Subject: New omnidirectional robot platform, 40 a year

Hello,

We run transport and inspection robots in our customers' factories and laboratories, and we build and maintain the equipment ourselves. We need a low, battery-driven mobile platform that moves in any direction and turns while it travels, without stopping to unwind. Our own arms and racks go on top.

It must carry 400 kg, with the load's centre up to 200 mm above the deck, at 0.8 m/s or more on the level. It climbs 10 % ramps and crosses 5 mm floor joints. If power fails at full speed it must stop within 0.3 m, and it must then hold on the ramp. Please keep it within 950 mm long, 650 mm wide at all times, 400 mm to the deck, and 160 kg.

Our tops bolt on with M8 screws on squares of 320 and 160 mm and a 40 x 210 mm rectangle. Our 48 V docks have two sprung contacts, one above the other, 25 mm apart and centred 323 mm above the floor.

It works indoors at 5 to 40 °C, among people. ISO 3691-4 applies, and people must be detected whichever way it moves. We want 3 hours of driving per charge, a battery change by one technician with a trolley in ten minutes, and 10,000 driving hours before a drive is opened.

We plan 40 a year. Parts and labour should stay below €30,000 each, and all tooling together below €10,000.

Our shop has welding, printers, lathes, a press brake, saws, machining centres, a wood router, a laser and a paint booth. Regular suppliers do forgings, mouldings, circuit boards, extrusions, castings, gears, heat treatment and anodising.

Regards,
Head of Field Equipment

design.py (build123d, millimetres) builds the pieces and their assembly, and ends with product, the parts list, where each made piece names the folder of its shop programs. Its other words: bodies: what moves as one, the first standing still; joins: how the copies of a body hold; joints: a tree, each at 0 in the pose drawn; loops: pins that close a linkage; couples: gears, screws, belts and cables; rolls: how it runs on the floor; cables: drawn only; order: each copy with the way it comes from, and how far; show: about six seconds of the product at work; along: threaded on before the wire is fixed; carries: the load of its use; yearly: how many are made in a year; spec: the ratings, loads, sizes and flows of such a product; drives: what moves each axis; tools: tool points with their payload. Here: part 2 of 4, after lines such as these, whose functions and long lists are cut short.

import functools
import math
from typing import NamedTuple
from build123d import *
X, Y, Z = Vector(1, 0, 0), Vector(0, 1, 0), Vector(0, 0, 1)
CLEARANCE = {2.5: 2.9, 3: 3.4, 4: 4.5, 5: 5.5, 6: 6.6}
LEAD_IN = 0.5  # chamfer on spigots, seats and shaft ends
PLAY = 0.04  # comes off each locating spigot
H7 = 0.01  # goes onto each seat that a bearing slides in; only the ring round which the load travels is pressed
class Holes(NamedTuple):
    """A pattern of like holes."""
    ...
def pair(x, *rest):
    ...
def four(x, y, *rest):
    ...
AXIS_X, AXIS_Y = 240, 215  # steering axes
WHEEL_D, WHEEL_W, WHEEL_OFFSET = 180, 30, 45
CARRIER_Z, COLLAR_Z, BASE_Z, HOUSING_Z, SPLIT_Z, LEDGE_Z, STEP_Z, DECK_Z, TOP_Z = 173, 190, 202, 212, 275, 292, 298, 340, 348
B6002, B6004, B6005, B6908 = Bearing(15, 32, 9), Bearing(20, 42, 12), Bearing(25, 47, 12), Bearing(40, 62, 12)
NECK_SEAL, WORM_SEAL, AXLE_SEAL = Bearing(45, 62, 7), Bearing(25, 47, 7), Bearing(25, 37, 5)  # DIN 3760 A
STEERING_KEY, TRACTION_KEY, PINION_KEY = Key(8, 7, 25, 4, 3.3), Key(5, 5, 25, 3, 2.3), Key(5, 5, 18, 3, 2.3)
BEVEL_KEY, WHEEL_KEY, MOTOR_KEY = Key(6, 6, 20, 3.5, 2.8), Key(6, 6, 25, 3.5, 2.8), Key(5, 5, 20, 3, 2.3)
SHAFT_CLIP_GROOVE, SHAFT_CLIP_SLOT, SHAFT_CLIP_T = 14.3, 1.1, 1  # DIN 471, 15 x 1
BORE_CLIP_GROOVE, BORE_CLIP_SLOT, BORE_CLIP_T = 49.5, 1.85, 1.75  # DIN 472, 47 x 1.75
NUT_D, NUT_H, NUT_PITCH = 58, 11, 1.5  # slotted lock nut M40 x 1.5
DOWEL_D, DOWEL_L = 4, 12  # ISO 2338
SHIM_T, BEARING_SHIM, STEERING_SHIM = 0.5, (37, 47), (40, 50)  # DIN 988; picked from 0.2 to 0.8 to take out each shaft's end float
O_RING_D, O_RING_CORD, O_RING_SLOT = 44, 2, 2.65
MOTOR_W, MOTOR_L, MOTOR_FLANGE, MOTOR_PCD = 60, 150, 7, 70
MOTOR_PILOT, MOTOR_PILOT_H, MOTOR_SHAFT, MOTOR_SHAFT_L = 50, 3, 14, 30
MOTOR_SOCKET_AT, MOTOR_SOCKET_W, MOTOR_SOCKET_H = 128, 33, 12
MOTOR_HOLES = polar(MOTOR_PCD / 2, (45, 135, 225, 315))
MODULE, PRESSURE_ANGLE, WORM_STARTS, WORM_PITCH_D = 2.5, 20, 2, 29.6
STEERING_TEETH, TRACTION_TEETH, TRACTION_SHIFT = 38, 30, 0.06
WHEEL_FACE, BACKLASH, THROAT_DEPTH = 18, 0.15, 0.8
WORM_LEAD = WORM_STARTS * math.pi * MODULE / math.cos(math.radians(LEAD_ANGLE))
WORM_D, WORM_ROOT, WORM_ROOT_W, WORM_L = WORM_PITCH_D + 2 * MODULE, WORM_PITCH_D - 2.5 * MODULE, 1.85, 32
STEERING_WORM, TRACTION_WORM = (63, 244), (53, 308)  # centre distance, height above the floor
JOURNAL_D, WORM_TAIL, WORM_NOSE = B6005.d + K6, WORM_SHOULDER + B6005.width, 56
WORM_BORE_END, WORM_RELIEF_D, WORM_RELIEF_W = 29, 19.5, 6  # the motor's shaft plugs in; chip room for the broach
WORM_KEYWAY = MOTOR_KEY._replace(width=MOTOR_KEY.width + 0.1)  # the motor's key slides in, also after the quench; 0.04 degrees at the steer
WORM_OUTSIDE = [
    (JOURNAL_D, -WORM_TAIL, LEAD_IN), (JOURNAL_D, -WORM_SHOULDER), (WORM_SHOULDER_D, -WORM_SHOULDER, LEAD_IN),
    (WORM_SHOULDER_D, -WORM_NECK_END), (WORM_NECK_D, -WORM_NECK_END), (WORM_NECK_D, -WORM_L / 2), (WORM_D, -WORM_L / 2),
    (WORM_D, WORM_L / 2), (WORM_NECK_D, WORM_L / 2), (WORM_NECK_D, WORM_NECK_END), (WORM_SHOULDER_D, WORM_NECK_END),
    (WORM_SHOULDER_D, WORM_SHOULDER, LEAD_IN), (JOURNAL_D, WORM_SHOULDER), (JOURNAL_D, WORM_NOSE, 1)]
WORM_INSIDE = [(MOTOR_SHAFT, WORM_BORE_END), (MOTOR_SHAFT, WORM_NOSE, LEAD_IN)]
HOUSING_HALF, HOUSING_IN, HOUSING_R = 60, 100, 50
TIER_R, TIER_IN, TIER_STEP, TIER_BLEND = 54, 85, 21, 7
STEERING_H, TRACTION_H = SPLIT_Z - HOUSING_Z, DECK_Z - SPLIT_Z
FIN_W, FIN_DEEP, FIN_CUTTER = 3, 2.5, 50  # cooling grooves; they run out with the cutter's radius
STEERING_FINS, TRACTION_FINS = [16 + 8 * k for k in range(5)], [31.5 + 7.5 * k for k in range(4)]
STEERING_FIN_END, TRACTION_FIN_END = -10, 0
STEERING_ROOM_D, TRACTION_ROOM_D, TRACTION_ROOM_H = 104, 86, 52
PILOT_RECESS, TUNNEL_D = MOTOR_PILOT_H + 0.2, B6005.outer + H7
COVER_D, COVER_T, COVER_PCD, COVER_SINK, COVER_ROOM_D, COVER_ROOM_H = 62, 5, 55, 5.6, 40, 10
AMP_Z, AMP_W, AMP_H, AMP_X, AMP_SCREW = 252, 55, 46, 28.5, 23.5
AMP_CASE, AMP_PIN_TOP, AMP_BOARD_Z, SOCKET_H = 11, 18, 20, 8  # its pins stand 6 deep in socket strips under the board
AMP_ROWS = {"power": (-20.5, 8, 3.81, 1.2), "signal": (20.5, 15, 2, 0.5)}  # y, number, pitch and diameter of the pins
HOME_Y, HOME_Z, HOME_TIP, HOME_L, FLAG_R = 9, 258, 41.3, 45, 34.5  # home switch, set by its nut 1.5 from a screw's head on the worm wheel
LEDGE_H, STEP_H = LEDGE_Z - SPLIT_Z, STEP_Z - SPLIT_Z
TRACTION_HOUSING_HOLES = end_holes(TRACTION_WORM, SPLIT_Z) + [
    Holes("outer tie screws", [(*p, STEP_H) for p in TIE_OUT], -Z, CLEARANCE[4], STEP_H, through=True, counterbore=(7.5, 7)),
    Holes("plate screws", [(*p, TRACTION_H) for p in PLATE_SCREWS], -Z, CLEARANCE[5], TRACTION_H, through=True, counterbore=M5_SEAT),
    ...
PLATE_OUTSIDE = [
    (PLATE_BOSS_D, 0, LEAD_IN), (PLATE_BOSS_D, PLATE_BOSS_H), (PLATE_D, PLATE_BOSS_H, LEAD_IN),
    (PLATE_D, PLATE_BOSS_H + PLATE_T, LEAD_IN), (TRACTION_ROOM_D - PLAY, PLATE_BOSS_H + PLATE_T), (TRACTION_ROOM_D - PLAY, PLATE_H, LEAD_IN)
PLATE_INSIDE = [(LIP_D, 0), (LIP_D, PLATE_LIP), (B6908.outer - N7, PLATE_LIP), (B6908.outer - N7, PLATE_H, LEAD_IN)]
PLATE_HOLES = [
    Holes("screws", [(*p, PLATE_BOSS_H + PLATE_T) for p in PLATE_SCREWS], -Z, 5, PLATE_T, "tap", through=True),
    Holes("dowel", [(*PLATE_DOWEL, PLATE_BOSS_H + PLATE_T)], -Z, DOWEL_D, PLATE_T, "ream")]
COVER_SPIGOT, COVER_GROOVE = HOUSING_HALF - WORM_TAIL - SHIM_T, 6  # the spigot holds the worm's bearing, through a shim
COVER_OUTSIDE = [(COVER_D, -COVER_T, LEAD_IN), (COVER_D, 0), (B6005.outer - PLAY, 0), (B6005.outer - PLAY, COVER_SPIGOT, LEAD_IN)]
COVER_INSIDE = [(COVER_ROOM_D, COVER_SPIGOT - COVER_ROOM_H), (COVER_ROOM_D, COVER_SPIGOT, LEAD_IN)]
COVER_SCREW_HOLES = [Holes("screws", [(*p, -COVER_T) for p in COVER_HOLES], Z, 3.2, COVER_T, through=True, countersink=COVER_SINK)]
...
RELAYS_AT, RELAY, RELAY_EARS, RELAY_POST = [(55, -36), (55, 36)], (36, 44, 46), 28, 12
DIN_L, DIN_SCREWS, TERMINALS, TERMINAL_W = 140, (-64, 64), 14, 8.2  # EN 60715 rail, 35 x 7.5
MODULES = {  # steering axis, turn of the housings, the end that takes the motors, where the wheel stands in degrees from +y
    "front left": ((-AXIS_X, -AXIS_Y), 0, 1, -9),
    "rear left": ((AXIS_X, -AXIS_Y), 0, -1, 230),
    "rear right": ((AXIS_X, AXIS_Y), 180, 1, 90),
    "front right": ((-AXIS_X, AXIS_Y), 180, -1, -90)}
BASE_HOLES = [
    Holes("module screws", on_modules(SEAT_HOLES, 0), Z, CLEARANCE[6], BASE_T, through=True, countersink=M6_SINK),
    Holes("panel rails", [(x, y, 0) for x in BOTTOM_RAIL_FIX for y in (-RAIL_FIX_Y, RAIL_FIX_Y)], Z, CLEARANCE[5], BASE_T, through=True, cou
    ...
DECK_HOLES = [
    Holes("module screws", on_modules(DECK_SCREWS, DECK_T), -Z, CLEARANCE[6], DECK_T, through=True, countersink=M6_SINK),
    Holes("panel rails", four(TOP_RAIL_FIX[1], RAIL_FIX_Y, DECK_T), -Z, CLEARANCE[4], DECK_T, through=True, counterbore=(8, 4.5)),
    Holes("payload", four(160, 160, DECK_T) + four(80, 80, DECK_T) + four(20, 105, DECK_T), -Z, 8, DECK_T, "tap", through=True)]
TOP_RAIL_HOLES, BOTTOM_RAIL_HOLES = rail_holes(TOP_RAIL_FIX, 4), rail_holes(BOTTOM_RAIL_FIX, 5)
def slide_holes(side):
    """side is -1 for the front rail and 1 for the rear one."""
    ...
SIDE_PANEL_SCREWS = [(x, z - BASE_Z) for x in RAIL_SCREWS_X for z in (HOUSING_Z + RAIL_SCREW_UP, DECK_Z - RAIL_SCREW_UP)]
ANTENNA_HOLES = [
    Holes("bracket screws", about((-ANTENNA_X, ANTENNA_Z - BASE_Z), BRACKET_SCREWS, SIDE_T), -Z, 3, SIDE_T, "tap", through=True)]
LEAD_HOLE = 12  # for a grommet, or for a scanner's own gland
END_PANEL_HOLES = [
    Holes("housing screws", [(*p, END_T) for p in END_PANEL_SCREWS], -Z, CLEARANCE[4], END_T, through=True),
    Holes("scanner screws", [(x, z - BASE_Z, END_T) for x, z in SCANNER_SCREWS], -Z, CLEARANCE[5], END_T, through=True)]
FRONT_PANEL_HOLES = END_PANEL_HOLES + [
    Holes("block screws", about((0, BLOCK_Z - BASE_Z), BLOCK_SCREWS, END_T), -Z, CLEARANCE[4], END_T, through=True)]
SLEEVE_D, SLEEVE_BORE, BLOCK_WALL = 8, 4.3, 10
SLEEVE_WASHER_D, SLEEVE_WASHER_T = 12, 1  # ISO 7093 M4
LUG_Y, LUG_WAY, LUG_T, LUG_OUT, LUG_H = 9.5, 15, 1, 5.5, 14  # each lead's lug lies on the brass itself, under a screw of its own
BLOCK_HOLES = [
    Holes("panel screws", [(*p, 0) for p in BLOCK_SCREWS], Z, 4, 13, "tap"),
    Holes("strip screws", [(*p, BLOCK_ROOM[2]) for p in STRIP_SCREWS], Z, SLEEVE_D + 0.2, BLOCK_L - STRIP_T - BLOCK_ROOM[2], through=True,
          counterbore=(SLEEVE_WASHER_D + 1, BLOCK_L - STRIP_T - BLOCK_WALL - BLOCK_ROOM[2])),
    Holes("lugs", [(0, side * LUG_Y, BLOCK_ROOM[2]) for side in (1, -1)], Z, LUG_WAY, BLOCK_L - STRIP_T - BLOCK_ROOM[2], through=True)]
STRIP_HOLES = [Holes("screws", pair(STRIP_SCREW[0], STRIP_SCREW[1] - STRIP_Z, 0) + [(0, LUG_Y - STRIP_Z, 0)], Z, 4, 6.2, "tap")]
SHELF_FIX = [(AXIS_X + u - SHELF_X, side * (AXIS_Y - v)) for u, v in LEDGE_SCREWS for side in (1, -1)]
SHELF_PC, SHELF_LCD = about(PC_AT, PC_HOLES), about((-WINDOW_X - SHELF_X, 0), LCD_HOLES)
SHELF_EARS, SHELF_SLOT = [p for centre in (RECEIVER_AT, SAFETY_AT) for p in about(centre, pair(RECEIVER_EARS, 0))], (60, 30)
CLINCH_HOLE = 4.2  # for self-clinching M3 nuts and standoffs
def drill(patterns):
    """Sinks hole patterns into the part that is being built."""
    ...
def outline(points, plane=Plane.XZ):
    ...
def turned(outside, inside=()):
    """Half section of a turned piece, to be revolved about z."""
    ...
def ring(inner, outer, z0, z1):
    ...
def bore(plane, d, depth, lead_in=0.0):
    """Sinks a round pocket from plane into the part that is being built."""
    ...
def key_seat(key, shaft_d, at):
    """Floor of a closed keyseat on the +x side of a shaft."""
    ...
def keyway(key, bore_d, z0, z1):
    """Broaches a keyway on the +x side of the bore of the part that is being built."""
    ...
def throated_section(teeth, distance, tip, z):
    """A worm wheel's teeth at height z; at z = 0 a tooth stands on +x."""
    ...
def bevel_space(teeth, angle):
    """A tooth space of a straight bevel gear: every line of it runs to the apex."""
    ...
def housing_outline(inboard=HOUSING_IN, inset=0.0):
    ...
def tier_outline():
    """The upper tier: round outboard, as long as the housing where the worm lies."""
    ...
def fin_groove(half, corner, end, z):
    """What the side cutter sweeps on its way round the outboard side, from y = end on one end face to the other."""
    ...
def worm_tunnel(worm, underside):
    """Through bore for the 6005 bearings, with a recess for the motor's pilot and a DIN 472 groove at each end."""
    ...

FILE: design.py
def make_traction_housing():
    with BuildPart() as housing:
        extrude(housing_outline(), LEDGE_H)
        extrude(housing_outline(TIER_IN), STEP_H)
        extrude(tier_outline(), TRACTION_H)
        for z in TRACTION_FINS:
            extrude(fin_groove(TIER_R, TIER_R, TRACTION_FIN_END, z), FIN_W, mode=Mode.SUBTRACT)
        bore(Plane((0, 0, 0), z_dir=-Z), TRACTION_ROOM_D, TRACTION_ROOM_H, LEAD_IN)
        worm_tunnel(TRACTION_WORM, SPLIT_Z)
        drill(TRACTION_HOUSING_HOLES)
    return housing.part


def make_bearing_plate():
    with BuildPart() as plate:
        revolve(turned(PLATE_OUTSIDE, PLATE_INSIDE), Axis.Z)
        drill(PLATE_HOLES)
    return plate.part


def make_worm_cover():
    with BuildPart() as cover:
        revolve(turned(COVER_OUTSIDE, COVER_INSIDE), Axis.Z)
        revolve(ring(O_RING_D, B6005.outer, COVER_GROOVE, COVER_GROOVE + O_RING_SLOT), Axis.Z, mode=Mode.SUBTRACT)
        drill(COVER_SCREW_HOLES)
    return cover.part


# ================================================================ gears and shafts
def worm_groove():
    """One turn of the worm's right-hand groove, starting on +x at z = 0."""
    root, over = WORM_ROOT / 2, WORM_D / 2 + 0.3
    wide = WORM_ROOT_W / 2 + (over - root) * math.tan(math.radians(PRESSURE_ANGLE))
    with BuildPart() as groove:
        with BuildLine() as path:
            Helix(WORM_LEAD, WORM_LEAD, WORM_PITCH_D / 2)
        sweep(outline([(root, -WORM_ROOT_W / 2), (over, -wide), (over, wide), (root, WORM_ROOT_W / 2)]), path.line, is_frenet=True)
    return groove.part


def make_worm():
    groove = worm_groove()
    with BuildPart() as thread:
        Cylinder(WORM_D / 2, WORM_L, rotation=(0, 0, 45))
        for step in range(-4, 3):  # two starts, half a lead apart
            with Locations((0, 0, step * WORM_LEAD / WORM_STARTS)):
                add(groove, mode=Mode.SUBTRACT)
    with BuildPart() as worm:
        revolve(turned([p for p in WORM_OUTSIDE if p[0] < WORM_D], WORM_INSIDE), Axis.Z)
        bore(Plane.XY.offset(WORM_BORE_END + WORM_RELIEF_W), WORM_RELIEF_D, WORM_RELIEF_W)
        keyway(WORM_KEYWAY, MOTOR_SHAFT, WORM_BORE_END + WORM_RELIEF_W, WORM_NOSE)
        add(thread.part)
    return worm.part


def worm_wheel(teeth, distance, outside, inside, key, holes=()):
    under_teeth, tip = MODULE * (teeth - 3), max(p[0] for p in outside) / 2
    with BuildPart() as rim:
        loft([throated_section(teeth, distance, tip, WHEEL_FACE * k / 4) for k in range(-2, 3)])
        Torus(distance, distance - tip + THROAT_DEPTH, rotation=(0, 0, 180 / teeth), mode=Mode.SUBTRACT)
        Cylinder(under_teeth / 2, WHEEL_FACE, mode=Mode.SUBTRACT)
    with BuildPart() as wheel:
        revolve(turned([(min(p[0], under_teeth), *p[1:]) for p in outside], inside), Axis.Z)
        keyway(key, inside[0][0], inside[0][1], inside[-1][1])
        drill(holes)
        add(rim.part)
    return wheel.part


def make_steering_worm_wheel():
    return worm_wheel(STEERING_TEETH, STEERING_WORM[0], STEERING_WHEEL_OUTSIDE, STEERING_WHEEL_INSIDE, STEERING_KEY, FLAG_HOLES)


def make_traction_worm_wheel():
    return worm_wheel(TRACTION_TEETH, TRACTION_WORM[0], TRACTION_WHEEL_OUTSIDE, TRACTION_WHEEL_INSIDE, TRACTION_KEY)


def bevel_gear(teeth, angle, outside, inside):
    """A tooth stands on +x."""
    space = bevel_space(teeth, angle)
    with BuildPart() as gear:
        revolve(turned(outside, inside), Axis.Z)
        with PolarLocations(0, teeth, 180 / teeth):
            add(space, mode=Mode.SUBTRACT)
    return gear.part


def make_bevel_pinion():
    toothed = bevel_gear(PINION_TEETH, PINION_ANGLE, PINION_OUTSIDE, PINION_INSIDE)
    with BuildPart() as pinion:
        add(toothed)
        revolve(ring(0, PINION_RELIEF_D, *PINION_RELIEF), Axis.Z, mode=Mode.SUBTRACT)
        keyway(PINION_KEY, B6002.d, PINION_RELIEF[1], PINION_END)
    return pinion.part


def make_bevel_wheel():
    toothed = bevel_gear(BEVEL_TEETH, BEVEL_ANGLE, BEVEL_OUTSIDE, BEVEL_INSIDE)
    with BuildPart() as wheel:
        add(toothed)
        keyway(BEVEL_KEY, BEVEL_BORE, BEVEL_TOE[1], BEVEL_END)
    return wheel.part


def make_steering_shaft():
    with BuildPart() as shaft:
        revolve(turned(STEERING_SHAFT_OUTSIDE, STEERING_SHAFT_INSIDE), Axis.Z)
        revolve(ring(RELIEF_D, B6908.d, RELIEF_AT, RELIEF_AT + RELIEF_W), Axis.Z, mode=Mode.SUBTRACT)
        extrude(key_seat(STEERING_KEY, B6908.d, STEERING_KEY_AT), STEERING_KEY.height, mode=Mode.SUBTRACT)
        drill(STEERING_SHAFT_HOLES)
    return shaft.part


def make_drive_shaft():
    with BuildPart() as shaft:
        revolve(turned(DRIVE_OUTSIDE), Axis.Z)
        for z in DRIVE_GROOVES:
            revolve(ring(SHAFT_CLIP_GROOVE, B6002.d, z, z + SHAFT_CLIP_SLOT), Axis.Z, mode=Mode.SUBTRACT)
        for key, at in ((PINION_KEY, PINION_KEY_AT), (TRACTION_KEY, TRACTION_KEY_AT)):
            extrude(key_seat(key, B6002.d, at), key.height, mode=Mode.SUBTRACT)
    return shaft.part


def make_axle():
    with BuildPart() as axle:
        revolve(turned(AXLE_OUTSIDE), Axis.Z)
        for key, d, at in ((BEVEL_KEY, BEVEL_BORE, BEVEL_KEY_AT), (WHEEL_KEY, WHEEL_BORE, WHEEL_OFFSET)):
            extrude(key_seat(key, d, at), key.height, mode=Mode.SUBTRACT)
        drill(AXLE_HOLES)
    return axle.part


# ================================================================ wheel carrier and wheel
def across(y):
    """The carrier's plane at y, seen from behind: x to the right, z up."""
    return Plane.XZ.offset(-y)


def carrier_outline(y):
    with BuildSketch(across(y)) as sketch:
        Circle(CARRIER_R)
        Rectangle(2 * CARRIER_R, CARRIER_H, align=(Align.CENTER, Align.MIN))
    return sketch.sketch


def make_carrier_body():
    seam = Plane((0, CARRIER_SEAM, 0), z_dir=Y)
    with BuildPart() as body:
        extrude(carrier_outline(CARRIER_SEAM), CARRIER_SEAM - CARRIER_BACK)
        fillet(body.faces().sort_by(Axis.Y)[0].edges().filter_by(lambda e: e.center().Z < CARRIER_H - 1), CARRIER_EDGE)
        bore(seam, GEAR_ROOM_D, CARRIER_SEAM - GEAR_ROOM_END, LEAD_IN)
        with BuildSketch(across(CARRIER_SEAM)):
            Rectangle(CHIMNEY_W, CARRIER_H, align=(Align.CENTER, Align.MIN))
        extrude(amount=CARRIER_SEAM - CHIMNEY_END, mode=Mode.SUBTRACT)
        floor = seam.offset(GEAR_ROOM_END - CARRIER_SEAM)
        bore(floor, B6004.outer + H7, GEAR_ROOM_END + BEVEL_END + B6004.width, LEAD_IN)
        bore(floor, BACK_RELIEF_D, GEAR_ROOM_END + BEVEL_END + B6004.width + BACK_RELIEF)
        drill(CARRIER_BODY_HOLES)
    return body.part


def make_carrier_side():
    inner = Plane((0, AXLE_BEARING_Y, 0), z_dir=-Y)
    with BuildPart() as side:
        with BuildSketch(across(CARRIER_SEAM)):
            Circle((GEAR_ROOM_D - PLAY) / 2)
        extrude(amount=SIDE_SPIGOT)
        chamfer(side.edges().group_by(Axis.Y)[0], LEAD_IN)
        extrude(carrier_outline(CARRIER_FRONT), CARRIER_FRONT - CARRIER_SEAM)
        with BuildSketch(across(SCOOP_END)):
            with Locations((0, SCOOP_Z)):
                RectangleRounded(SCOOP_W, CARRIER_H, SCOOP_R, align=(Align.CENTER, Align.MIN))
        extrude(amount=SCOOP_END - AXLE_BEARING_Y, mode=Mode.SUBTRACT)
        bore(inner, B6005.outer + H7, AXLE_SEAT, LEAD_IN)
        bore(Plane((0, CARRIER_FRONT, 0), z_dir=Y), AXLE_SEAL.outer, CARRIER_FRONT - AXLE_BEARING_Y, LEAD_IN)
        drill(CARRIER_SIDE_HOLES)
    return side.part


def carrier_top_outline():
    with BuildSketch() as sketch:
        with Locations((0, CARRIER_BACK)):
            Rectangle(2 * CARRIER_R, CARRIER_FRONT - CARRIER_BACK, align=(Align.CENTER, Align.MIN))
        fillet(sketch.vertices().group_by(Axis.Y)[0], CARRIER_EDGE)
    return sketch.sketch


def make_carrier_top():
    with BuildPart() as top:
        extrude(carrier_top_outline(), LID_T)
        bore(Plane.XY.offset(LID_T), SPIGOT_D, LID_T, 0.3)
        drill(CARRIER_TOP_HOLES)
    return top.part


def wheel_dishes():
    """Section of the cast hollows between hub and rim, drawn on beyond both faces."""
    with BuildSketch(Plane.XZ) as sketch:
        with Locations(((HUB_D + RIM_INNER_D) / 4, WHEEL_W / 2)):
            Trapezoid((RIM_INNER_D - HUB_D) / 2 + 2 * DISH_DEEP * math.tan(math.radians(DISH_DRAFT)), 2 * DISH_DEEP, 90 - DISH_DRAFT, rotation=180)
        fillet(sketch.vertices().group_by(Axis.Y)[0], DISH_R)
        mirror(about=Plane.XZ)
    return sketch.sketch


def make_wheel_centre():
    with BuildPart() as centre:
        revolve(turned(CENTRE_OUTSIDE, CENTRE_INSIDE), Axis.Z)
        revolve(wheel_dishes(), Axis.Z, mode=Mode.SUBTRACT)
        keyway(WHEEL_KEY, WHEEL_BORE, -WHEEL_W / 2, WHEEL_W / 2)
        drill(ANCHOR_HOLES)
    return centre.part


def make_tyre():
    edge, half = WHEEL_D / 2 - CROWN, WHEEL_W / 2
    with BuildPart() as tyre:
        with BuildSketch(Plane.XZ):
            with BuildLine():
                Polyline((edge, half), (RIM_D / 2, half), (RIM_D / 2, -half), (edge, -half))
                ThreePointArc((edge, -half), (WHEEL_D / 2, 0), (edge, half))
            make_face()
        revolve(axis=Axis.Z)
        revolve(turned(CENTRE_OUTSIDE), Axis.Z, mode=Mode.SUBTRACT)
        with PolarLocations(ANCHOR_PCD / 2, ANCHORS):
            Cylinder(ANCHOR_D / 2, RIB_W)
    return tyre.part


def make_hub_washer():
    with BuildPart() as washer:
        revolve(turned(WASHER_OUTSIDE, WASHER_INSIDE), Axis.Z)
    return washer.part


# ================================================================ plates, panels and rails
def holes_in(points, d):
    """Cuts round holes in the sketch that is being drawn."""
    with Locations(*points):
        Circle(d / 2, mode=Mode.SUBTRACT)


def base_outline():
    with BuildSketch() as sketch:
        Rectangle(2 * AXIS_X, 2 * SIDE_Y)
        Rectangle(2 * END_X, 2 * (AXIS_Y - HOUSING_IN))
        for at, turn, _, _ in MODULES.values():
            with Locations(Location(at, turn)):
                add(housing_outline())
                with Locations((0, -HOUSING_HALF)):
                    SlotCenterToCenter(2 * HOUSING_HALF, NECK_SLOT, rotation=90, mode=Mode.SUBTRACT)
        Rectangle(2 * END_X, 2 * BASE_HALF, mode=Mode.INTERSECT)
    return sketch.sketch


def make_base_plate():
    with BuildPart() as plate:
        extrude(base_outline(), BASE_T)
        drill(BASE_HOLES)
    return plate.part


def deck_outline():
    with BuildSketch() as sketch:
        Rectangle(2 * AXIS_X, 2 * (SIDE_Y + SIDE_T))
        Rectangle(2 * (AXIS_X + TIER_R), 2 * AXIS_Y)
        Rectangle(2 * END_X, 2 * (AXIS_Y - TIER_STEP))
        Rectangle(2 * (END_X + END_T), 2 * END_HALF)
        with Locations(*four(AXIS_X, AXIS_Y)):
            Circle(TIER_R)
        with Locations((WINDOW_X, 0)):
            RectangleRounded(WINDOW_L, WINDOW_W, 2, mode=Mode.SUBTRACT)
    return sketch.sketch


def display_room():
    with BuildSketch() as sketch:
        with Locations((WINDOW_X, 0)):
            RectangleRounded(*LCD_ROOM[:2], LCD_ROOM_R)
    return sketch.sketch


def shield_room():
    with BuildSketch() as sketch:
        with Locations((SHIELD_ROOM_X, SHIELD_Y)):
            RectangleRounded(*SHIELD_ROOM[:2], 3.5)
    return sketch.sketch


def make_deck():
    with BuildPart() as deck:
        extrude(deck_outline(), DECK_T)
        extrude(display_room(), LCD_ROOM[2], mode=Mode.SUBTRACT)
        extrude(shield_room(), SHIELD_ROOM[2], mode=Mode.SUBTRACT)
        drill(DECK_HOLES)
    return deck.part


def side_panel_outline(antenna=False):
    with BuildSketch() as sketch:
        Rectangle(2 * SIDE_HALF, PANEL_H, align=(Align.CENTER, Align.MIN))
        with Locations((0, PANEL_H)):
            Rectangle(2 * SIDE_HALF_TOP, DECK_Z - STEP_Z - 0.5, align=(Align.CENTER, Align.MAX))
        holes_in(SIDE_PANEL_SCREWS, CLEARANCE[5])
        holes_in([(0, STOP_Z - BASE_Z)], SWITCH_HOLE)
        if antenna:
            holes_in([(-ANTENNA_X, COAX_Z - BASE_Z)], LEAD_HOLE)
    return sketch.sketch


def make_left_panel():
    with BuildPart() as panel:
        extrude(side_panel_outline(), SIDE_T)
    return panel.part


def make_right_panel():
    with BuildPart() as panel:
        extrude(side_panel_outline(antenna=True), SIDE_T)
        drill(ANTENNA_HOLES)
    return panel.part


def end_panel_outline(front):
    with BuildSketch() as sketch:
        Rectangle(2 * END_HALF, PANEL_H, align=(Align.CENTER, Align.MIN))
        holes_in([p for y, z in (STEERING_WORM, TRACTION_WORM) for p in pair(AXIS_Y - y, z - BASE_Z)], COVER_D + 0.6)
        holes_in([(0, SCANNER_LEAD_Z - BASE_Z)], LEAD_HOLE)
        if front:
            holes_in([(-KEY_Y, KEY_Z - BASE_Z)], SWITCH_HOLE)
            holes_in([(0, BLOCK_LEAD_Z - BASE_Z)], LEAD_HOLE)
        else:
            with Locations((SHIELD_Y, PC_Z - SHIELD_DROP - BASE_Z)):
                Rectangle(SHIELD_W, SHIELD_H, align=(Align.CENTER, Align.MIN), mode=Mode.SUBTRACT)
    return sketch.sketch


def make_front_panel():
    with BuildPart() as panel:
        extrude(end_panel_outline(front=True), END_T)
        drill(FRONT_PANEL_HOLES)
    return panel.part

def make_rear_panel():
    with BuildPart() as panel:
        extrude(end_panel_outline(front=False), END_T)
        drill(END_PANEL_HOLES)
    return panel.part


def panel_rail(length, holes):
    with BuildPart() as rail:
        Box(length, RAIL_W, RAIL_W, align=(Align.CENTER, Align.MIN, Align.MIN))
        drill(holes)
    return rail.part


def make_top_rail():
    return panel_rail(TOP_RAIL_L, TOP_RAIL_HOLES)


def make_bottom_rail():
    return panel_rail(BOTTOM_RAIL_L, BOTTOM_RAIL_HOLES)


def equipment_plate_outline():
    with BuildSketch() as sketch:
        RectangleRounded(SHELF_L, SHELF_W, 3)
        holes_in(SHELF_FIX, CLEARANCE[4])
        holes_in(SHELF_PC, CLINCH_HOLE)
        holes_in(SHELF_EARS, CLEARANCE[3])
        holes_in(SHELF_LCD, CLEARANCE[2.5])
        with Locations((-SHELF_SLOT[1], 0)):
            SlotOverall(*SHELF_SLOT, mode=Mode.SUBTRACT)  # lets the amplifiers' warm air out
    return sketch.sketch


def make_equipment_plate():
    with BuildPart() as plate:
        extrude(equipment_plate_outline(), SHELF_T)
    return plate.part


def bent(path, thickness, plane):
    """Section of a bent sheet: path is its middle line, and the inner radius of each bend is one thickness."""
    with BuildSketch(plane) as sketch:
        with BuildLine() as middle:
            FilletPolyline(*path, radius=1.5 * thickness)
        trace(middle.line, thickness)
    return sketch.sketch.clean()


def make_amplifier_guard():
    x, z = (GUARD_W - GUARD_T) / 2, GUARD_T / 2
    with BuildPart() as guard:
        extrude(bent([(-x, GUARD_T - GUARD_LIP), (-x, z), (x, z), (x, GUARD_T - GUARD_LIP)], GUARD_T, Plane.XZ), GUARD_H / 2, both=True)
        drill([Holes("posts", [(*p, GUARD_T) for p in AMP_POSTS], -Z, CLEARANCE[3], GUARD_T, through=True)])
    return guard.part


def make_antenna_bracket():
    """It lies on the side panel: x across, y up with the shelf's top at 0, z outward."""
    half = BRACKET_T / 2
    with BuildPart() as bracket:
        extrude(bent([(-BRACKET_H, half), (-half, half), (-half, BRACKET_L)], BRACKET_T, Plane.YZ), BRACKET_W / 2, both=True)
        drill([Holes("screws", [(*p, BRACKET_T) for p in BRACKET_SCREWS], -Z, CLEARANCE[3], BRACKET_T, through=True),
               Holes("BNC socket", [(0, 0, ANTENNA_OUT)], -Y, BRACKET_HOLE, BRACKET_T, through=True)])
    return bracket.part


def make_contact_block():
    with BuildPart() as block:
        Box(BLOCK_W, BLOCK_H, BLOCK_L, align=(Align.CENTER, Align.CENTER, Align.MIN))
        with BuildSketch():
            RectangleRounded(*BLOCK_ROOM[:2], BLOCK_ROOM_R)
        extrude(amount=BLOCK_ROOM[2], mode=Mode.SUBTRACT)
        with BuildSketch(Plane.XY.offset(BLOCK_L)):
            with Locations((0, STRIP_Z), (0, -STRIP_Z)):
                RectangleRounded(STRIP_L + STRIP_PLAY, STRIP_H + STRIP_PLAY, STRIP_R)
        extrude(amount=-STRIP_T, mode=Mode.SUBTRACT)
        drill(BLOCK_HOLES)
    return block.part


def make_contact_strip():
    with BuildPart() as strip:
        with BuildSketch():
            RectangleRounded(STRIP_L, STRIP_H, STRIP_R)
        extrude(amount=STRIP_T)
        drill(STRIP_HOLES)
    return strip.part


# ================================================================ battery box; its origin is the middle of its underside
BOX_L = BOX_RIGHT - BOX_LEFT
PLUG_SCREWS = [(PLUG_X, PLUG_Z - BOX_Z + side * PLUG_EARS) for side in (1, -1)]
ISOLATOR_SCREWS = [(ISOLATOR_X + side * ISOLATOR_EARS, PLUG_Z - BOX_Z) for side in (1, -1)]
BOX_WALL_HOLES = [(p, CLINCH_HOLE) for p in PLUG_SCREWS + ISOLATOR_SCREWS] + [((PLUG_X, PLUG_Z - BOX_Z), 18), ((ISOLATOR_X, PLUG_Z - BOX_Z), 22.3)]


FUSE_SCREWS = [(FUSE_Y - SLIDE_MID, FUSE_Z - BOX_Z + side * FUSE_EARS) for side in (1, -1)]
FUSE_WAY = (FUSE_BODY[0] + 0.6, FUSE_BODY[1] + 0.6)


def flange_cuts(side):
    """What is cut from a flange, as outlines of points measured outward from its wall and along the box."""
    wide, start, end = BOX_FLANGES[side], FLANGE_START - SLIDE_MID, -BOX_L / 2
    nose = [(-2 * BOX_T, end), (wide, end), (wide, start + FLANGE_TAPER[1]), (wide - FLANGE_TAPER[0], start), (-2 * BOX_T, start)]
    first, last = (y - SLIDE_MID for y in PULL_NOTCH)
    notch = [(BOX_FLANGES[-1], first), (wide, first), (wide, last), (BOX_FLANGES[-1], last)]
    return [nose] + [notch] * (side > 0)


def make_battery_box():
    # its four upright corners are welded and dressed after folding; they are drawn with their gaps. The handle is welded on before painting
    half, bend = BOX_T / 2, 2 * BOX_T
    x, y, top = BOX_HALF - half, BOX_L / 2 - half, BOX_H - half
    with BuildPart() as box:
        extrude(bent([(-x, 2 * bend), (-x, half), (x, half), (x, 2 * bend)], BOX_T, Plane.XZ), BOX_L / 2 - bend, both=True)
        extrude(bent([(-y, 2 * bend), (-y, half), (y, half), (y, 2 * bend)], BOX_T, Plane.YZ), BOX_HALF - bend, both=True)
        for side, flange in BOX_FLANGES.items():
            wall = bent([(side * x, 1.5 * bend), (side * x, top), (side * (BOX_HALF + flange), top)], BOX_T, Plane.XZ)
            extrude(wall, SLIDE_L / 2 - BOX_GAP, both=True)
            for cut in flange_cuts(side):
                extrude(outline([(side * (BOX_HALF + u), v) for u, v in cut], Plane.XY.offset(BOX_H)), bend, both=True, mode=Mode.SUBTRACT)
        with Locations((0, y, 1.5 * bend), (0, -y, 1.5 * bend)):
            Box(2 * BOX_HALF, BOX_T, BOX_END_H - 1.5 * bend, align=(Align.CENTER, Align.CENTER, Align.MIN))
        thick, deep, tall = HANDLE_EAR
        for side in (1, -1):
            block((side * (HANDLE_HALF - thick), side * HANDLE_HALF), (BOX_L / 2, BOX_L / 2 + deep), (HANDLE_UP - tall / 2, HANDLE_UP + tall / 2))
        with Locations(Plane((0, BOX_L / 2 + HANDLE_OUT, HANDLE_UP), z_dir=X)):
            Cylinder(HANDLE_D / 2, 2 * HANDLE_HALF)
        with Locations((-x, FUSE_Y - SLIDE_MID, FUSE_Z - BOX_Z)):
            Box(BOX_T, *FUSE_WAY, mode=Mode.SUBTRACT)
        drill([Holes("fittings", [(u, -BOX_L / 2, v)], Y, d, BOX_T, through=True) for (u, v), d in BOX_WALL_HOLES])
        drill([Holes("fuse holder", [(-BOX_HALF, *p) for p in FUSE_SCREWS], X, CLINCH_HOLE, BOX_T, through=True)])
    return box.part


REBATE_END, FLARE_START = FLANGE_START - BOX_GAP - SLIDE_MID, SLIDE_L / 2 - FLARE_L


def battery_rail(side):
    """It hangs under z = 0, along y, with its rebate on x = 0 and the rebate's mouth toward +y."""
    wide, mouth = REBATES[side], SLIDE_L / 2
    with BuildPart() as flare:
        extrude(outline([(FLARE_START, 0), (FLARE_START, -REBATE_H), (mouth, -REBATE_H - FLARE), (mouth, 0)], Plane.YZ), wide + FLARE, both=True)
        plan = [(0, FLARE_START), (side * wide, FLARE_START), (side * (wide + FLARE), mouth), (0, mouth)]
        extrude(outline(plan, Plane.XY), SLIDE_H, both=True, mode=Mode.INTERSECT)
    with BuildPart() as rail:
        block((0, side * SLIDE_WIDTHS[side]), (-mouth, mouth), (-SLIDE_H, 0))
        with BuildSketch():
            with Locations((0, REBATE_END)):
                RectangleRounded(2 * wide, SLIDE_L, REBATE_R, align=(Align.CENTER, Align.MIN))
        extrude(amount=-REBATE_H, mode=Mode.SUBTRACT)
        add(flare.part, mode=Mode.SUBTRACT)
        drill(slide_holes(side))
    return rail.part


def make_battery_rail():
    return battery_rail(-1)


def make_wide_battery_rail():
    return battery_rail(1)


def latch_outline():
    """A tab that closes the mouth of a rail; the origin is its screw, and the plate above its top edge keeps it from turning."""
    with BuildSketch() as sketch:
        with Locations((-SLIDE_SCREWS[-1], SLIDE_H / 2 - LATCH_DROP)):
            RectangleRounded(LATCH_W, LATCH_H, 1.5, align=(Align.MIN, Align.MAX))
    return sketch.sketch


def make_battery_latch():
    with BuildPart() as latch:
        extrude(latch_outline(), LATCH_T / 2, both=True)
        drill(LATCH_HOLES)
    return latch.part


PADS = {  # length, width and thickness of the foam round the blocks
    "floor": (2 * BOX_HALF - 4 * BOX_T, BOX_L - 4 * BOX_T, FLOOR_PAD_T),
    "spacer": (2 * CELL[0], SPACER_W, SPACER_T),
    "divider": (DIVIDER_L, SPACER_T, DIVIDER_T)}


def pad(kind):
    with BuildPart() as foam:
        with BuildSketch():
            Rectangle(*PADS[kind][:2])
        extrude(amount=PADS[kind][2])
    return foam.part


def make_floor_pad():
    return pad("floor")


def make_spacer_pad():
    return pad("spacer")


def make_divider_pad():
    return pad("divider")


# ================================================================ circuit boards, bare
def board(length, width, holes, x=0):
    with BuildPart() as laminate:
        with BuildSketch():
            with Locations((x, 0)):
                Rectangle(length, width)
            holes_in(holes, 3.2)
        extrude(amount=BOARD_T)
    return laminate.part


def make_amplifier_board():
    return board(AMP_BOARD_W, AMP_BOARD_H, AMP_POSTS, AMP_BOARD_X)


def make_relay_board():
    return board(RELAY_BOARD_L, RELAY_BOARD_W, RELAY_BOARD_HOLES)


# ================================================================ bought parts, by their outsides
UP, DOWN = (Align.CENTER, Align.CENTER, Align.MIN), (Align.CENTER, Align.CENTER, Align.MAX)
CAP_HEADS = {2.5: (4.5, 2), 3: (5.5, 2.5), 4: (7, 3), 5: (8.5, 4), 6: (10, 5), 8: (13, 6)}  # ISO 4762: diameter, key
BUTTON_HEADS = {3: (5.7, 1.65, 2), 4: (7.6, 2.2, 2.5), 5: (9.5, 2.75, 3)}  # ISO 7380: diameter, height, key
LOCK_WASHERS = {4: (4.3, 7, 0.5), 5: (5.3, 9, 0.6)}  # bore, outside, thickness; they hide under the heads of screws that clamp thin sheet


def hexagon(flats, z=0.0):
    with BuildSketch(Plane.XY.offset(z)) as sketch:
        RegularPolygon(flats / 2, 6, major_radius=False)
    return sketch.sketch


def block(x, y, z, mode=Mode.ADD):
    """A box between three pairs of coordinates, in the part that is being built."""
    with Locations((sum(x) / 2, sum(y) / 2, sum(z) / 2)):
        Box(abs(x[1] - x[0]), abs(y[1] - y[0]), abs(z[1] - z[0]), mode=mode)


def make_cap_screw(d, length):
    head, key = CAP_HEADS[d]
    with BuildPart() as screw:
        revolve(turned([(d, -length, 0.1 * d), (d, 0), (head, 0), (head, d, 0.08 * d)]), Axis.Z)
        extrude(hexagon(key, d), -0.55 * d, mode=Mode.SUBTRACT)
    return screw.part


def make_button_screw(d, length):
    head, height, key = BUTTON_HEADS[d]
    with BuildPart() as screw:
        revolve(turned([(d, -length, 0.1 * d), (d, 0), (head, 0), (head, 0.15 * height), (0.82 * head, 0.62 * height), (0.48 * head, height)]), Axis.Z)
        extrude(hexagon(key, height), -0.7 * height, mode=Mode.SUBTRACT)
    return screw.part


def make_countersunk_screw(d, length):
    with BuildPart() as screw:
        revolve(turned([(d, -length, 0.1 * d), (d, -0.62 * d), (2.24 * d, 0)]), Axis.Z)
        extrude(hexagon(d * 2 / 3), -0.42 * d, mode=Mode.SUBTRACT)
    return screw.part


def make_cover_screw():
    with BuildPart() as screw:
        revolve(turned([(3, -10, 0.3), (3, (3 - COVER_SINK) / 2), (COVER_SINK, 0)]), Axis.Z)
        for turn in (0, 90):
            Box(2.8, 0.7, 1.2, rotation=(0, 0, turn), align=DOWN, mode=Mode.SUBTRACT)
    return screw.part


def make_nut(d, flats, height):
    with BuildPart() as nut:
        extrude(hexagon(flats), height)
        Cylinder(d / 2, height, align=UP, mode=Mode.SUBTRACT)
    return nut.part


def make_post(length):
    """Hexagon standoff M3, male below and female above."""
    with BuildPart() as post:
        extrude(hexagon(5.5), length)
        Cylinder(1.5, 6, align=DOWN)
        bore(Plane.XY.offset(length), 3, 7)
    return post.part


def make_clinch_post():
    with BuildPart() as post:
        revolve(ring(3, CLINCH_HOLE, 0, SHELF_T + PC_POST), Axis.Z)
    return post.part


def make_clinch_nut():
    with BuildPart() as nut:
        revolve(turned([(CLINCH_HOLE, -0.9), (CLINCH_HOLE, 0), (6.3, 0), (6.3, 1.5)], [(3, -0.9), (3, 1.5)]), Axis.Z)
    return nut.part


def make_grommet(panel):
    """It is pushed in from outside, barb first. The panel's inner face is z = 0."""
    barb, flange, lip, way = 14, 16, 2, 8
    with BuildPart() as grommet:
        revolve(turned([(LEAD_HOLE - 1, -lip), (barb, -0.5), (barb, 0), (LEAD_HOLE, 0), (LEAD_HOLE, panel), (flange, panel), (flange, panel + lip, 0.8)],
                       [(way, -lip, 0.4), (way, panel + lip, 0.4)]), Axis.Z)
    return grommet.part


def make_ring_lug():
    """Its ring lies on z = 0, and its barrel is bent up beside the screw's head."""
    with BuildPart() as lug:
        with BuildSketch():
            Circle(4)
            Rectangle(LUG_OUT, 3.2, align=(Align.MIN, Align.CENTER))
            Circle(4.3 / 2, mode=Mode.SUBTRACT)
        extrude(amount=LUG_T)
        with Locations((LUG_OUT, 0)):
            Cylinder(1.7, LUG_H, align=UP)
    return lug.part


def make_shim(inner, outer):
    with BuildPart() as shim:
        revolve(ring(inner + 0.1, outer - 0.15, 0, SHIM_T), Axis.Z)
    return shim.part


def make_lock_washer(d):
    """Conical and ribbed on both faces; it is drawn pressed flat, without its ribs"""
    inner, outer, thickness = LOCK_WASHERS[d]
    with BuildPart() as washer:
        revolve(ring(inner, outer, 0, thickness), Axis.Z)
    return washer.part


def make_large_washer():
    with BuildPart() as washer:
        revolve(ring(SLEEVE_BORE, SLEEVE_WASHER_D, 0, SLEEVE_WASHER_T), Axis.Z)
    return washer.part


def make_clamp_sleeve():
    with BuildPart() as sleeve:
        revolve(turned([(SLEEVE_D, z, 0.2) for z in (0, BLOCK_WALL)], [(SLEEVE_BORE, z, 0.15) for z in (0, BLOCK_WALL)]), Axis.Z)
    return sleeve.part


def make_dowel():
    with BuildPart() as dowel:
        revolve(turned([(DOWEL_D, 0, 0.4), (DOWEL_D, DOWEL_L, 0.4)]), Axis.Z)
    return dowel.part


def make_key(key):
    with BuildPart() as part:
        with BuildSketch():
            SlotOverall(key.length, key.width)
        extrude(amount=key.height)
    return part.part


def raceway(b, start, play=0):
    """The outside of an inner ring, with the groove in which the balls run, from start inside each face."""
    land, middle = b.d + 0.32 * (b.outer - b.d) + play, b.width / 2
    return [(land, start), (land, middle - 2), (land - 1, middle - 1.5), (land - 1, middle + 1.5), (land, middle + 2), (land, b.width - start)]


def make_inner_ring(b):
    with BuildPart() as inner:
        revolve(turned(raceway(b, 0), [(b.d, z, 0.6) for z in (0, b.width)]), Axis.Z)
    return inner.part


def make_outer_ring(b):
    """With the balls and shields, which stand back from the faces."""
    land = b.outer - 0.32 * (b.outer - b.d)
    with BuildPart() as outer:
        revolve(turned([(b.outer, z, 0.6) for z in (0, b.width)],
                       [(land, 0), (land, 0.5), *raceway(b, 0.5, 0.1), (land, b.width - 0.5), (land, b.width)]), Axis.Z)
    return outer.part


def make_shaft_seal(s):
    """The air side lies on z = 0."""
    r, h, w = s.d / 2, (s.outer - s.d) / 2, s.width
    case = [(0.93, 0), (1, 0.1), (1, 0.9), (0.93, 1), (0.76, 1), (0.72, 0.28)]
    lip = [(0.3, 0.28), (0.36, 0.88), (0.23, 0.95), (0, 0.72), (0.2, 0.28), (0.22, 0)]
    with BuildPart() as seal:
        revolve(outline([(r + a * h, b * w) for a, b in case] + [(r + a * w, b * w) for a, b in lip]), Axis.Z)
    return seal.part


def make_o_ring():
    """As it sits, midway between its groove and the bore; its cord is drawn round, without the squeeze."""
    squeezed = (TUNNEL_D - O_RING_D) / 2
    with BuildPart() as seal:
        with BuildSketch(Plane.XZ):
            with Locations(((O_RING_D + squeezed) / 2, 0)):
                Circle(O_RING_CORD / 2)
        revolve(axis=Axis.Z)
    return seal.part


def make_shaft_circlip():
    inner, band, lug, gap = SHAFT_CLIP_GROOVE / 2, 2.2, 3.6, 3
    with BuildPart() as clip:
        with BuildSketch():
            with Locations((0, 0.2 * band)):
                Circle(inner + 0.8 * band)
            Rectangle(gap + 6.5, inner + lug, align=(Align.CENTER, Align.MAX))
            Circle(inner + lug, mode=Mode.INTERSECT)
            Circle(inner, mode=Mode.SUBTRACT)
            Rectangle(gap, 2 * inner, align=(Align.CENTER, Align.MAX), mode=Mode.SUBTRACT)
            holes_in(pair(3.1, -8.5), 1.7)
        extrude(amount=SHAFT_CLIP_T)
    return clip.part


def make_bore_circlip():
    outer, band, lug, gap = BORE_CLIP_GROOVE / 2, 4.4, 6.4, 12
    with BuildPart() as clip:
        with BuildSketch():
            Circle(outer)
            with Locations((0, -0.2 * band)):
                Circle(outer - 0.8 * band, mode=Mode.SUBTRACT)
            with Locations(*pair(gap / 2 + 2.5, lug / 2 + 2 - outer)):
                Circle(lug / 2 - 0.4)
            Circle(outer, mode=Mode.INTERSECT)
            Rectangle(gap, outer, align=(Align.CENTER, Align.MAX), mode=Mode.SUBTRACT)
            holes_in(pair(gap / 2 + 2.7, lug / 2 + 2 - outer), 2.5)
        extrude(amount=BORE_CLIP_T)
    return clip.part


def make_lock_nut():
    with BuildPart() as nut:
        revolve(turned([(NUT_D - 8, 0), (NUT_D, 2.3), (NUT_D, NUT_H, LEAD_IN)], [(B6908.d, 0), (B6908.d, NUT_H)]), Axis.Z)
        with PolarLocations(NUT_D / 2, 4):
            Box(5, 6, NUT_H, align=UP, mode=Mode.SUBTRACT)
    return nut.part


ROTOR = [(8, -135), (8, -110), (28, -110), (28, -15), (MOTOR_SHAFT, -15)]


def make_motor_stator():
    """The flange's face is z = 0 and the shaft points to +z; the cable socket is on +y."""
    with BuildPart() as motor:
        with BuildSketch() as square:
            Rectangle(MOTOR_W, MOTOR_W)
            chamfer(square.vertices(), 3)
        extrude(amount=-MOTOR_L)
        with BuildSketch(Plane.XY.offset(-MOTOR_FLANGE)):
            with Locations(*four(MOTOR_W / 2, MOTOR_W / 2)):
                RectangleRounded(22, 22, 5)
        extrude(amount=-MOTOR_L, mode=Mode.SUBTRACT)
        Cylinder((MOTOR_PILOT - PLAY) / 2, MOTOR_PILOT_H, align=UP)
        half = MOTOR_SOCKET_W / 2
        block((-half, half), (MOTOR_W / 2, MOTOR_W / 2 + MOTOR_SOCKET_H), (-MOTOR_SOCKET_AT - half, half - MOTOR_SOCKET_AT))
        revolve(turned([(d + 0.1, z - 0.1 * (k < 3) + 0.1 * (k > 2)) for k, (d, z) in enumerate(ROTOR)] + [(MOTOR_SHAFT + 0.1, MOTOR_PILOT_H)]), Axis.Z, mode=Mode.SUBTRACT)
        drill([Holes("flange", [(*p, 0) for p in MOTOR_HOLES], -Z, CLEARANCE[4], MOTOR_FLANGE, through=True)])
    return motor.part


def make_motor_rotor():
    with BuildPart() as rotor:
        revolve(turned(ROTOR + [(MOTOR_SHAFT, MOTOR_SHAFT_L, LEAD_IN)]), Axis.Z)
        extrude(key_seat(MOTOR_KEY, MOTOR_SHAFT, 17), MOTOR_KEY.height)
    return rotor.part


def make_home_switch():
    with BuildPart() as switch:
        revolve(turned([(8, 0, 0.4), (8, HOME_L - 6), (6.5, HOME_L - 6), (5, HOME_L)]), Axis.Z)
    return switch.part


def make_socket_strip(row):
    """It hangs under z = 0, the board's underside; its solder tails are left out"""
    _, count, pitch, pin = AMP_ROWS[row]
    with BuildPart() as strip:
        Box(count * pitch, pitch, SOCKET_H, align=DOWN)
        with Locations((0, 0, -1)):
            with GridLocations(pitch, 0, count, 1):
                Cylinder(pin / 2 + 0.05, SOCKET_H, align=DOWN, mode=Mode.SUBTRACT)
    return strip.part


def make_amplifier():
    """Its heat plate lies on z = 0; the pins at the top plug into the board's socket strips."""
    with BuildPart() as amplifier:
        Box(AMP_W, AMP_H, AMP_CASE, align=UP)
        for y, count, pitch, pin in AMP_ROWS.values():
            with Locations((0, y)):
                with GridLocations(pitch, 0, count, 1):
                    Cylinder(pin / 2, AMP_PIN_TOP, align=UP)
        with BuildSketch(Plane.XY.offset(4)):
            with Locations(*pair(AMP_W / 2, 0)):
                SlotOverall(16, 8)
        extrude(amount=AMP_CASE, mode=Mode.SUBTRACT)
        drill([Holes("ears", pair(AMP_SCREW, 0, 4), -Z, CLEARANCE[3], 4, through=True)])
    return amplifier.part


# The scanner hangs upside down: its axis is z, +x looks away from the robot, and z = 0 is the floor.
SCANNER_BACK, SCANNER_CHIN, SCANNER_SEAM = END_X + END_T - SCANNER_X, 208, (268, 292)
SCANNER_FACE = (16, 229, 257)  # half width and heights of its status window
SCANNER_RIVETS, SCANNER_BASE_SCREWS = [(x, 215) for x in (-45, 3)], [(25, y) for y in (-36, 36)]
SCANNER_RIM, SCANNER_JOINT, SCANNER_PAD, SCANNER_PAD_H = 222, 0.8, 14, 2  # seam of the hood's rim, and the pads under its screws
SCANNER_TONGUE, SCANNER_TONGUE_TOP = 8, 225  # a strip of the hood, which runs up to the status window
SCANNER_DIGIT, SCANNER_LAMPS = (0, 248), [(y, 236) for y in (-10, 0, 10)] + pair(10, 247)
SCANNER_PLUGS, SCANNER_PLUG_D = [(-38, y) for y in (-27, -9, 9, 27)], 14  # blanked cable entries
SCANNER_GLAND_D, SCANNER_GLAND_L = 11, 14  # grips its lead and passes through the panel


def scanner_outline(z, radius=SCANNER_R):
    with BuildSketch(Plane.XY.offset(z)) as sketch:
        Circle(radius)
        Rectangle(-SCANNER_BACK, 2 * radius, align=(Align.MAX, Align.CENTER))
    return sketch.sketch


def scanner_wedge():
    return outline([(SCANNER_BACK, SCANNER_SEAM[0]), (SCANNER_R, SCANNER_SEAM[1]), (SCANNER_R, STEP_Z), (SCANNER_BACK, STEP_Z)])


def scanner_face():
    half, bottom, top = SCANNER_FACE
    with BuildSketch(Plane.YZ.offset(SCANNER_R - 4)) as sketch:
        with Locations((0, bottom)):
            Rectangle(2 * half, top - bottom, align=(Align.CENTER, Align.MIN))
        fillet(sketch.vertices().group_by(Axis.Y)[-1], 11)
    return sketch.sketch


def make_scanner_housing():
    with BuildPart() as housing:
        extrude(scanner_outline(SCANNER_CHIN), SCANNER_RIM - SCANNER_CHIN)
        extrude(scanner_outline(SCANNER_RIM, SCANNER_R - SCANNER_JOINT), SCANNER_JOINT)
        extrude(scanner_outline(SCANNER_RIM + SCANNER_JOINT), STEP_Z - SCANNER_RIM - SCANNER_JOINT)
        with BuildSketch(Plane.XZ):
            with Locations(*SCANNER_RIVETS):
                RectangleRounded(SCANNER_PAD, SCANNER_PAD - 1, 2)
        extrude(amount=SCANNER_R + SCANNER_PAD_H, both=True)
        revolve(turned([(2 * SCANNER_R, BASE_Z, 1.5), (2 * SCANNER_R, SCANNER_CHIN)]), Axis.Z)
        extrude(scanner_wedge(), SCANNER_R, both=True, mode=Mode.SUBTRACT)
        extrude(scanner_face(), 4, mode=Mode.SUBTRACT)
        block((SCANNER_R - 4, SCANNER_R), (-SCANNER_TONGUE / 2, SCANNER_TONGUE / 2), (BASE_Z, SCANNER_TONGUE_TOP), Mode.SUBTRACT)
        drill([Holes("back", [(SCANNER_BACK, y, z) for y, z in SCANNER_SCREWS], X, 5, 9, "tap"),
               *(Holes("hood screws", [(x, side * (SCANNER_R + SCANNER_PAD_H), z) for x, z in SCANNER_RIVETS], -Y * side, 8, 3) for side in (1, -1))])
    return housing.part


def make_scanner_base():
    with BuildPart() as base:
        extrude(scanner_outline(SCANNER_SEAM[0]), STEP_Z - SCANNER_SEAM[0])
        extrude(scanner_wedge(), SCANNER_R, both=True, mode=Mode.INTERSECT)
        with Locations(Plane((SCANNER_BACK, 0, SCANNER_LEAD_Z), z_dir=-X)):
            Cylinder(SCANNER_GLAND_D / 2, SCANNER_GLAND_L, align=UP)
        drill([Holes("entries", [(*p, STEP_Z) for p in SCANNER_PLUGS], -Z, SCANNER_PLUG_D + 1, 3),
               Holes("screws", [(*p, STEP_Z) for p in SCANNER_BASE_SCREWS], -Z, 8, 3)])
    return base.part


def make_scanner_plug():
    with BuildPart() as plug:
        revolve(turned([(SCANNER_PLUG_D, -3), (SCANNER_PLUG_D, -0.3, 0.6)]), Axis.Z)
        Box(SCANNER_PLUG_D, 1.2, 1.5, align=DOWN, mode=Mode.SUBTRACT)
    return plug.part


def make_scanner_hood():
    with BuildPart() as hood:
        revolve(turned([(54, 143.5), (58, 146), (92, 146, 1), (94, 165), (91, 169), (68, 193), (68, 198), (90, BASE_Z)]), Axis.Z)
        across = (-SCANNER_TONGUE / 2, SCANNER_TONGUE / 2)
        block((0, SCANNER_R - 0.3), across, (BASE_Z - 2, BASE_Z))
        block((SCANNER_R - 4, SCANNER_R - 0.3), across, (BASE_Z, SCANNER_TONGUE_TOP))
    return hood.part


def make_scanner_window():
    with BuildPart() as window:
        revolve(ring(0, 2 * SCANNER_R - 0.6, *SCANNER_FACE[1:]), Axis.Z)
        extrude(scanner_face(), 4, mode=Mode.INTERSECT)
        with BuildSketch(Plane.YZ.offset(SCANNER_R - 2.5)):
            with Locations(SCANNER_DIGIT):
                Rectangle(7, 9)
            with Locations(*SCANNER_LAMPS):
                Circle(2.5)
        extrude(amount=3, mode=Mode.SUBTRACT)
    return window.part


def make_scanner_screw():
    with BuildPart() as head:
        revolve(turned([(7.5, -3), (7.5, -0.3, 0.6)]), Axis.Z)
        extrude(hexagon(3), -2, mode=Mode.SUBTRACT)
    return head.part


# Panel switches: the panel's face is z = 0.
SWITCH_D, SWITCH_NECK, SWITCH_DEEP, SWITCH_THREAD = 22, 16, 42, 12
SWITCH_BARREL = [(SWITCH_D - 1, -SWITCH_NECK), (SWITCH_D, -15), (SWITCH_D, -14), (SWITCH_D - 1, -14), (SWITCH_D - 1, -SWITCH_THREAD), (SWITCH_D, -SWITCH_THREAD), (SWITCH_D, 0)]
KEY_BARREL = [(18, 2), (18, 4), (14, 4), (14, 9)]


def make_stop_collar():
    with BuildPart() as collar:
        revolve(turned(SWITCH_BARREL + [(27, 0), (30, 9), (30, 12, 1), (18, 15)]), Axis.Z)
    return collar.part


def make_stop_head():
    with BuildPart() as head:
        revolve(turned([(16, 15), (16, 18), (28, 20), (29, 24), (28, 29), (22, 31.3), (8, 32)]), Axis.Z)
    return head.part


def make_switch_nut():
    with BuildPart() as nut:
        revolve(ring(SWITCH_D, 28, 0, 5), Axis.Z)
        with PolarLocations(14, 6):
            Box(2, 3, 5, align=UP, mode=Mode.SUBTRACT)
    return nut.part


def make_switch_contacts():
    with BuildPart() as contacts:
        block((-15, 15), (-15, 15), (-SWITCH_DEEP, -SWITCH_NECK + 3))
        revolve(turned(SWITCH_BARREL), Axis.Z, mode=Mode.SUBTRACT)  # its catches drop in behind the barrel's bead
        block((-0.5, 0.5), (-15, 15), (-SWITCH_DEEP, 14 - SWITCH_DEEP), Mode.SUBTRACT)
    return contacts.part


def make_key_bezel():
    with BuildPart() as bezel:
        revolve(turned(SWITCH_BARREL + [(30, 0), (30, 9, 2)], KEY_BARREL), Axis.Z)
    return bezel.part


def make_key_barrel():
    with BuildPart() as barrel:
        revolve(turned(KEY_BARREL + [(21, 9), (21, 19, 1.5)]), Axis.Z)
        block((-1.2, 1.2), (-4.5, 4.5), (11, 19), Mode.SUBTRACT)
    return barrel.part


LEAD_D, GLAND_H = 9, 24


def make_gland():
    with BuildPart() as gland:
        revolve(turned([(16, -8), (16, 0), (17, 0), (17, 8), (21, 8), (21, 18), (18, 22.5), (13, GLAND_H)]), Axis.Z)
        extrude(hexagon(19), 5)
        bore(Plane.XY.offset(GLAND_H), LEAD_D + 0.2, GLAND_H + 8)
    return gland.part


# Fittings of the battery box: its wall is z = 0, y is up, and the lead leaves toward -x.
PLUG_W, PLUG_SEAM, PLUG_END, EAR_T = 25, -32, -77, 3


def plug_insert():
    """The part of the plug that enters the socket, with the bead that the lever holds."""
    with BuildPart() as insert:
        revolve(turned([(18, 0), (18, 3), (19, 3), (19, 4), (18, 6), (18, 10)]), Axis.Z)
    return insert.part.moved(Location(Plane((PLUG_SEAM, 0, PLUG_OUT), z_dir=X)))


def make_battery_socket():
    with BuildPart() as socket:
        with BuildSketch():
            SlotOverall(2 * PLUG_EARS + 10, 16, rotation=90)
            holes_in([(0, PLUG_EARS), (0, -PLUG_EARS)], CLEARANCE[3])
        extrude(amount=EAR_T)
        with BuildSketch(Plane.YZ.offset(14)):
            with Locations((0, PLUG_OUT)):
                RectangleRounded(PLUG_W - 1, 2 * PLUG_OUT, 2)
        extrude(amount=PLUG_SEAM - 14)
        with BuildSketch(Plane.YZ.offset(PLUG_SEAM)):  # locking lever
            with Locations((0, PLUG_OUT + 1.5)):
                RectangleRounded(PLUG_W + 5, 2 * PLUG_OUT + 1, 3)
        extrude(amount=7)
        add(plug_insert(), mode=Mode.SUBTRACT)
    return socket.part


def make_battery_plug():
    with BuildPart() as plug:
        with BuildSketch(Plane((PLUG_SEAM, 0, PLUG_OUT), x_dir=Y, z_dir=-X)):
            RectangleRounded(PLUG_W, PLUG_W, 3)
        with BuildSketch(Plane((PLUG_END + 14, 0, PLUG_OUT), x_dir=Y, z_dir=-X)):
            RectangleRounded(21, 21, 10)
        loft()
        with Locations(Plane((PLUG_END + 14, 0, PLUG_OUT), z_dir=-X)):
            Cylinder(8, 14, align=UP)
        add(plug_insert())
        with BuildSketch(Plane((PLUG_END + 11, 0, PLUG_OUT), z_dir=-X)):
            RegularPolygon(10.5, 6, major_radius=False)
        extrude(amount=7)
    return plug.part


def make_isolator():
    with BuildPart() as isolator:
        with BuildSketch():
            SlotOverall(2 * ISOLATOR_EARS + 9, 10)
            holes_in(pair(ISOLATOR_EARS, 0), CLEARANCE[3])
        extrude(amount=EAR_T)
        revolve(turned([(SWITCH_D, -26), (SWITCH_D, 0), (27, 0), (27, 6, 1), (20, 6), (20, 17, 1)]), Axis.Z)
    return isolator.part


def make_isolator_spindle():
    with BuildPart() as spindle:
        revolve(turned([(12, 17), (12, 20, 0.6)], [(5, 17.5), (5, 20)]), Axis.Z)
    return spindle.part


def make_fuse_holder():
    """The wall's face is z = 0; the fuse lies under the cap outside."""
    with BuildPart() as holder:
        with BuildSketch():
            RectangleRounded(FUSE_BODY[0] + 4, 2 * FUSE_EARS + 9, 4)
            holes_in([(0, FUSE_EARS), (0, -FUSE_EARS)], CLEARANCE[3])
        extrude(amount=EAR_T)
        with BuildSketch():
            RectangleRounded(*FUSE_BODY[:2], 3)
        extrude(amount=10)
        Box(*FUSE_BODY, align=DOWN)
    return holder.part


CELL_POST = (40, 130, 6)  # its two terminals, on the -y face, plus toward +x: half distance, height, length
POST_D, CAP_D, CAP_L, CAP_BORE = 14, 20, 15, 13.6  # the cap is stretched over its post


def make_terminal_cap():
    """It covers a post with its lug and bolt."""
    with BuildPart() as cap:
        revolve(turned([(CAP_D, 0), (CAP_D, CAP_L, 2)], [(CAP_BORE, 0), (CAP_BORE, CAP_L - 1.5), (0, CAP_L - 1.5)]), Axis.Z)
    return cap.part


def make_battery_block():
    with BuildPart() as cell:
        Box(*CELL, align=UP)
        with Locations(*(Plane((x, -CELL[1] / 2, CELL_POST[1]), z_dir=-Y) for x in (-CELL_POST[0], CELL_POST[0]))):
            Cylinder(POST_D / 2, CELL_POST[2], align=UP)
    return cell.part


DIN_W, DIN_H, DIN_CHANNEL, TERMINAL_L, TERMINAL_H, TERMINAL_ENTRY = 35, 7.5, 27, 44, 45, 12


def make_din_rail():
    with BuildPart() as rail:
        block((-DIN_CHANNEL / 2, DIN_CHANNEL / 2), (-DIN_L / 2, DIN_L / 2), (0, DIN_H))
        block((-DIN_W / 2, DIN_W / 2), (-DIN_L / 2, DIN_L / 2), (DIN_H - 1, DIN_H))
        block((1 - DIN_CHANNEL / 2, DIN_CHANNEL / 2 - 1), (-DIN_L / 2, DIN_L / 2), (1, DIN_H), Mode.SUBTRACT)
        drill([Holes("screws", [(0, y, 1) for y in DIN_SCREWS], -Z, CLEARANCE[4], 1, through=True)])
    return rail.part


def make_terminal_row():
    half = TERMINALS * TERMINAL_W / 2
    with BuildPart() as row:
        block((-TERMINAL_L / 2, TERMINAL_L / 2), (-half, half), (DIN_H - 3, TERMINAL_H))
        block((-DIN_W / 2, DIN_W / 2), (-half, half), (DIN_H - 1, DIN_H), Mode.SUBTRACT)
        block((0.6 - DIN_W / 2, DIN_W / 2 - 0.6), (-half, half), (0, DIN_H), Mode.SUBTRACT)  # its catches hook under the rail
        with Locations((0, 0, TERMINAL_H)):
            with GridLocations(0, TERMINAL_W, 1, TERMINALS - 1):
                Box(TERMINAL_L, 0.5, 3, align=DOWN, mode=Mode.SUBTRACT)
    return row.part


def make_power_relay():
    with BuildPart() as relay:
        with BuildSketch():
            SlotOverall(2 * RELAY_EARS + 11, 14, rotation=90)
            holes_in([(0, RELAY_EARS), (0, -RELAY_EARS)], CLEARANCE[4])
        extrude(amount=2)
        with BuildSketch():
            RectangleRounded(*RELAY[:2], 4)
        extrude(amount=RELAY[2])
        with Locations((0, -RELAY_POST, RELAY[2]), (0, RELAY_POST, RELAY[2])):
            Cylinder(4.5, 5, align=UP)
    return relay.part
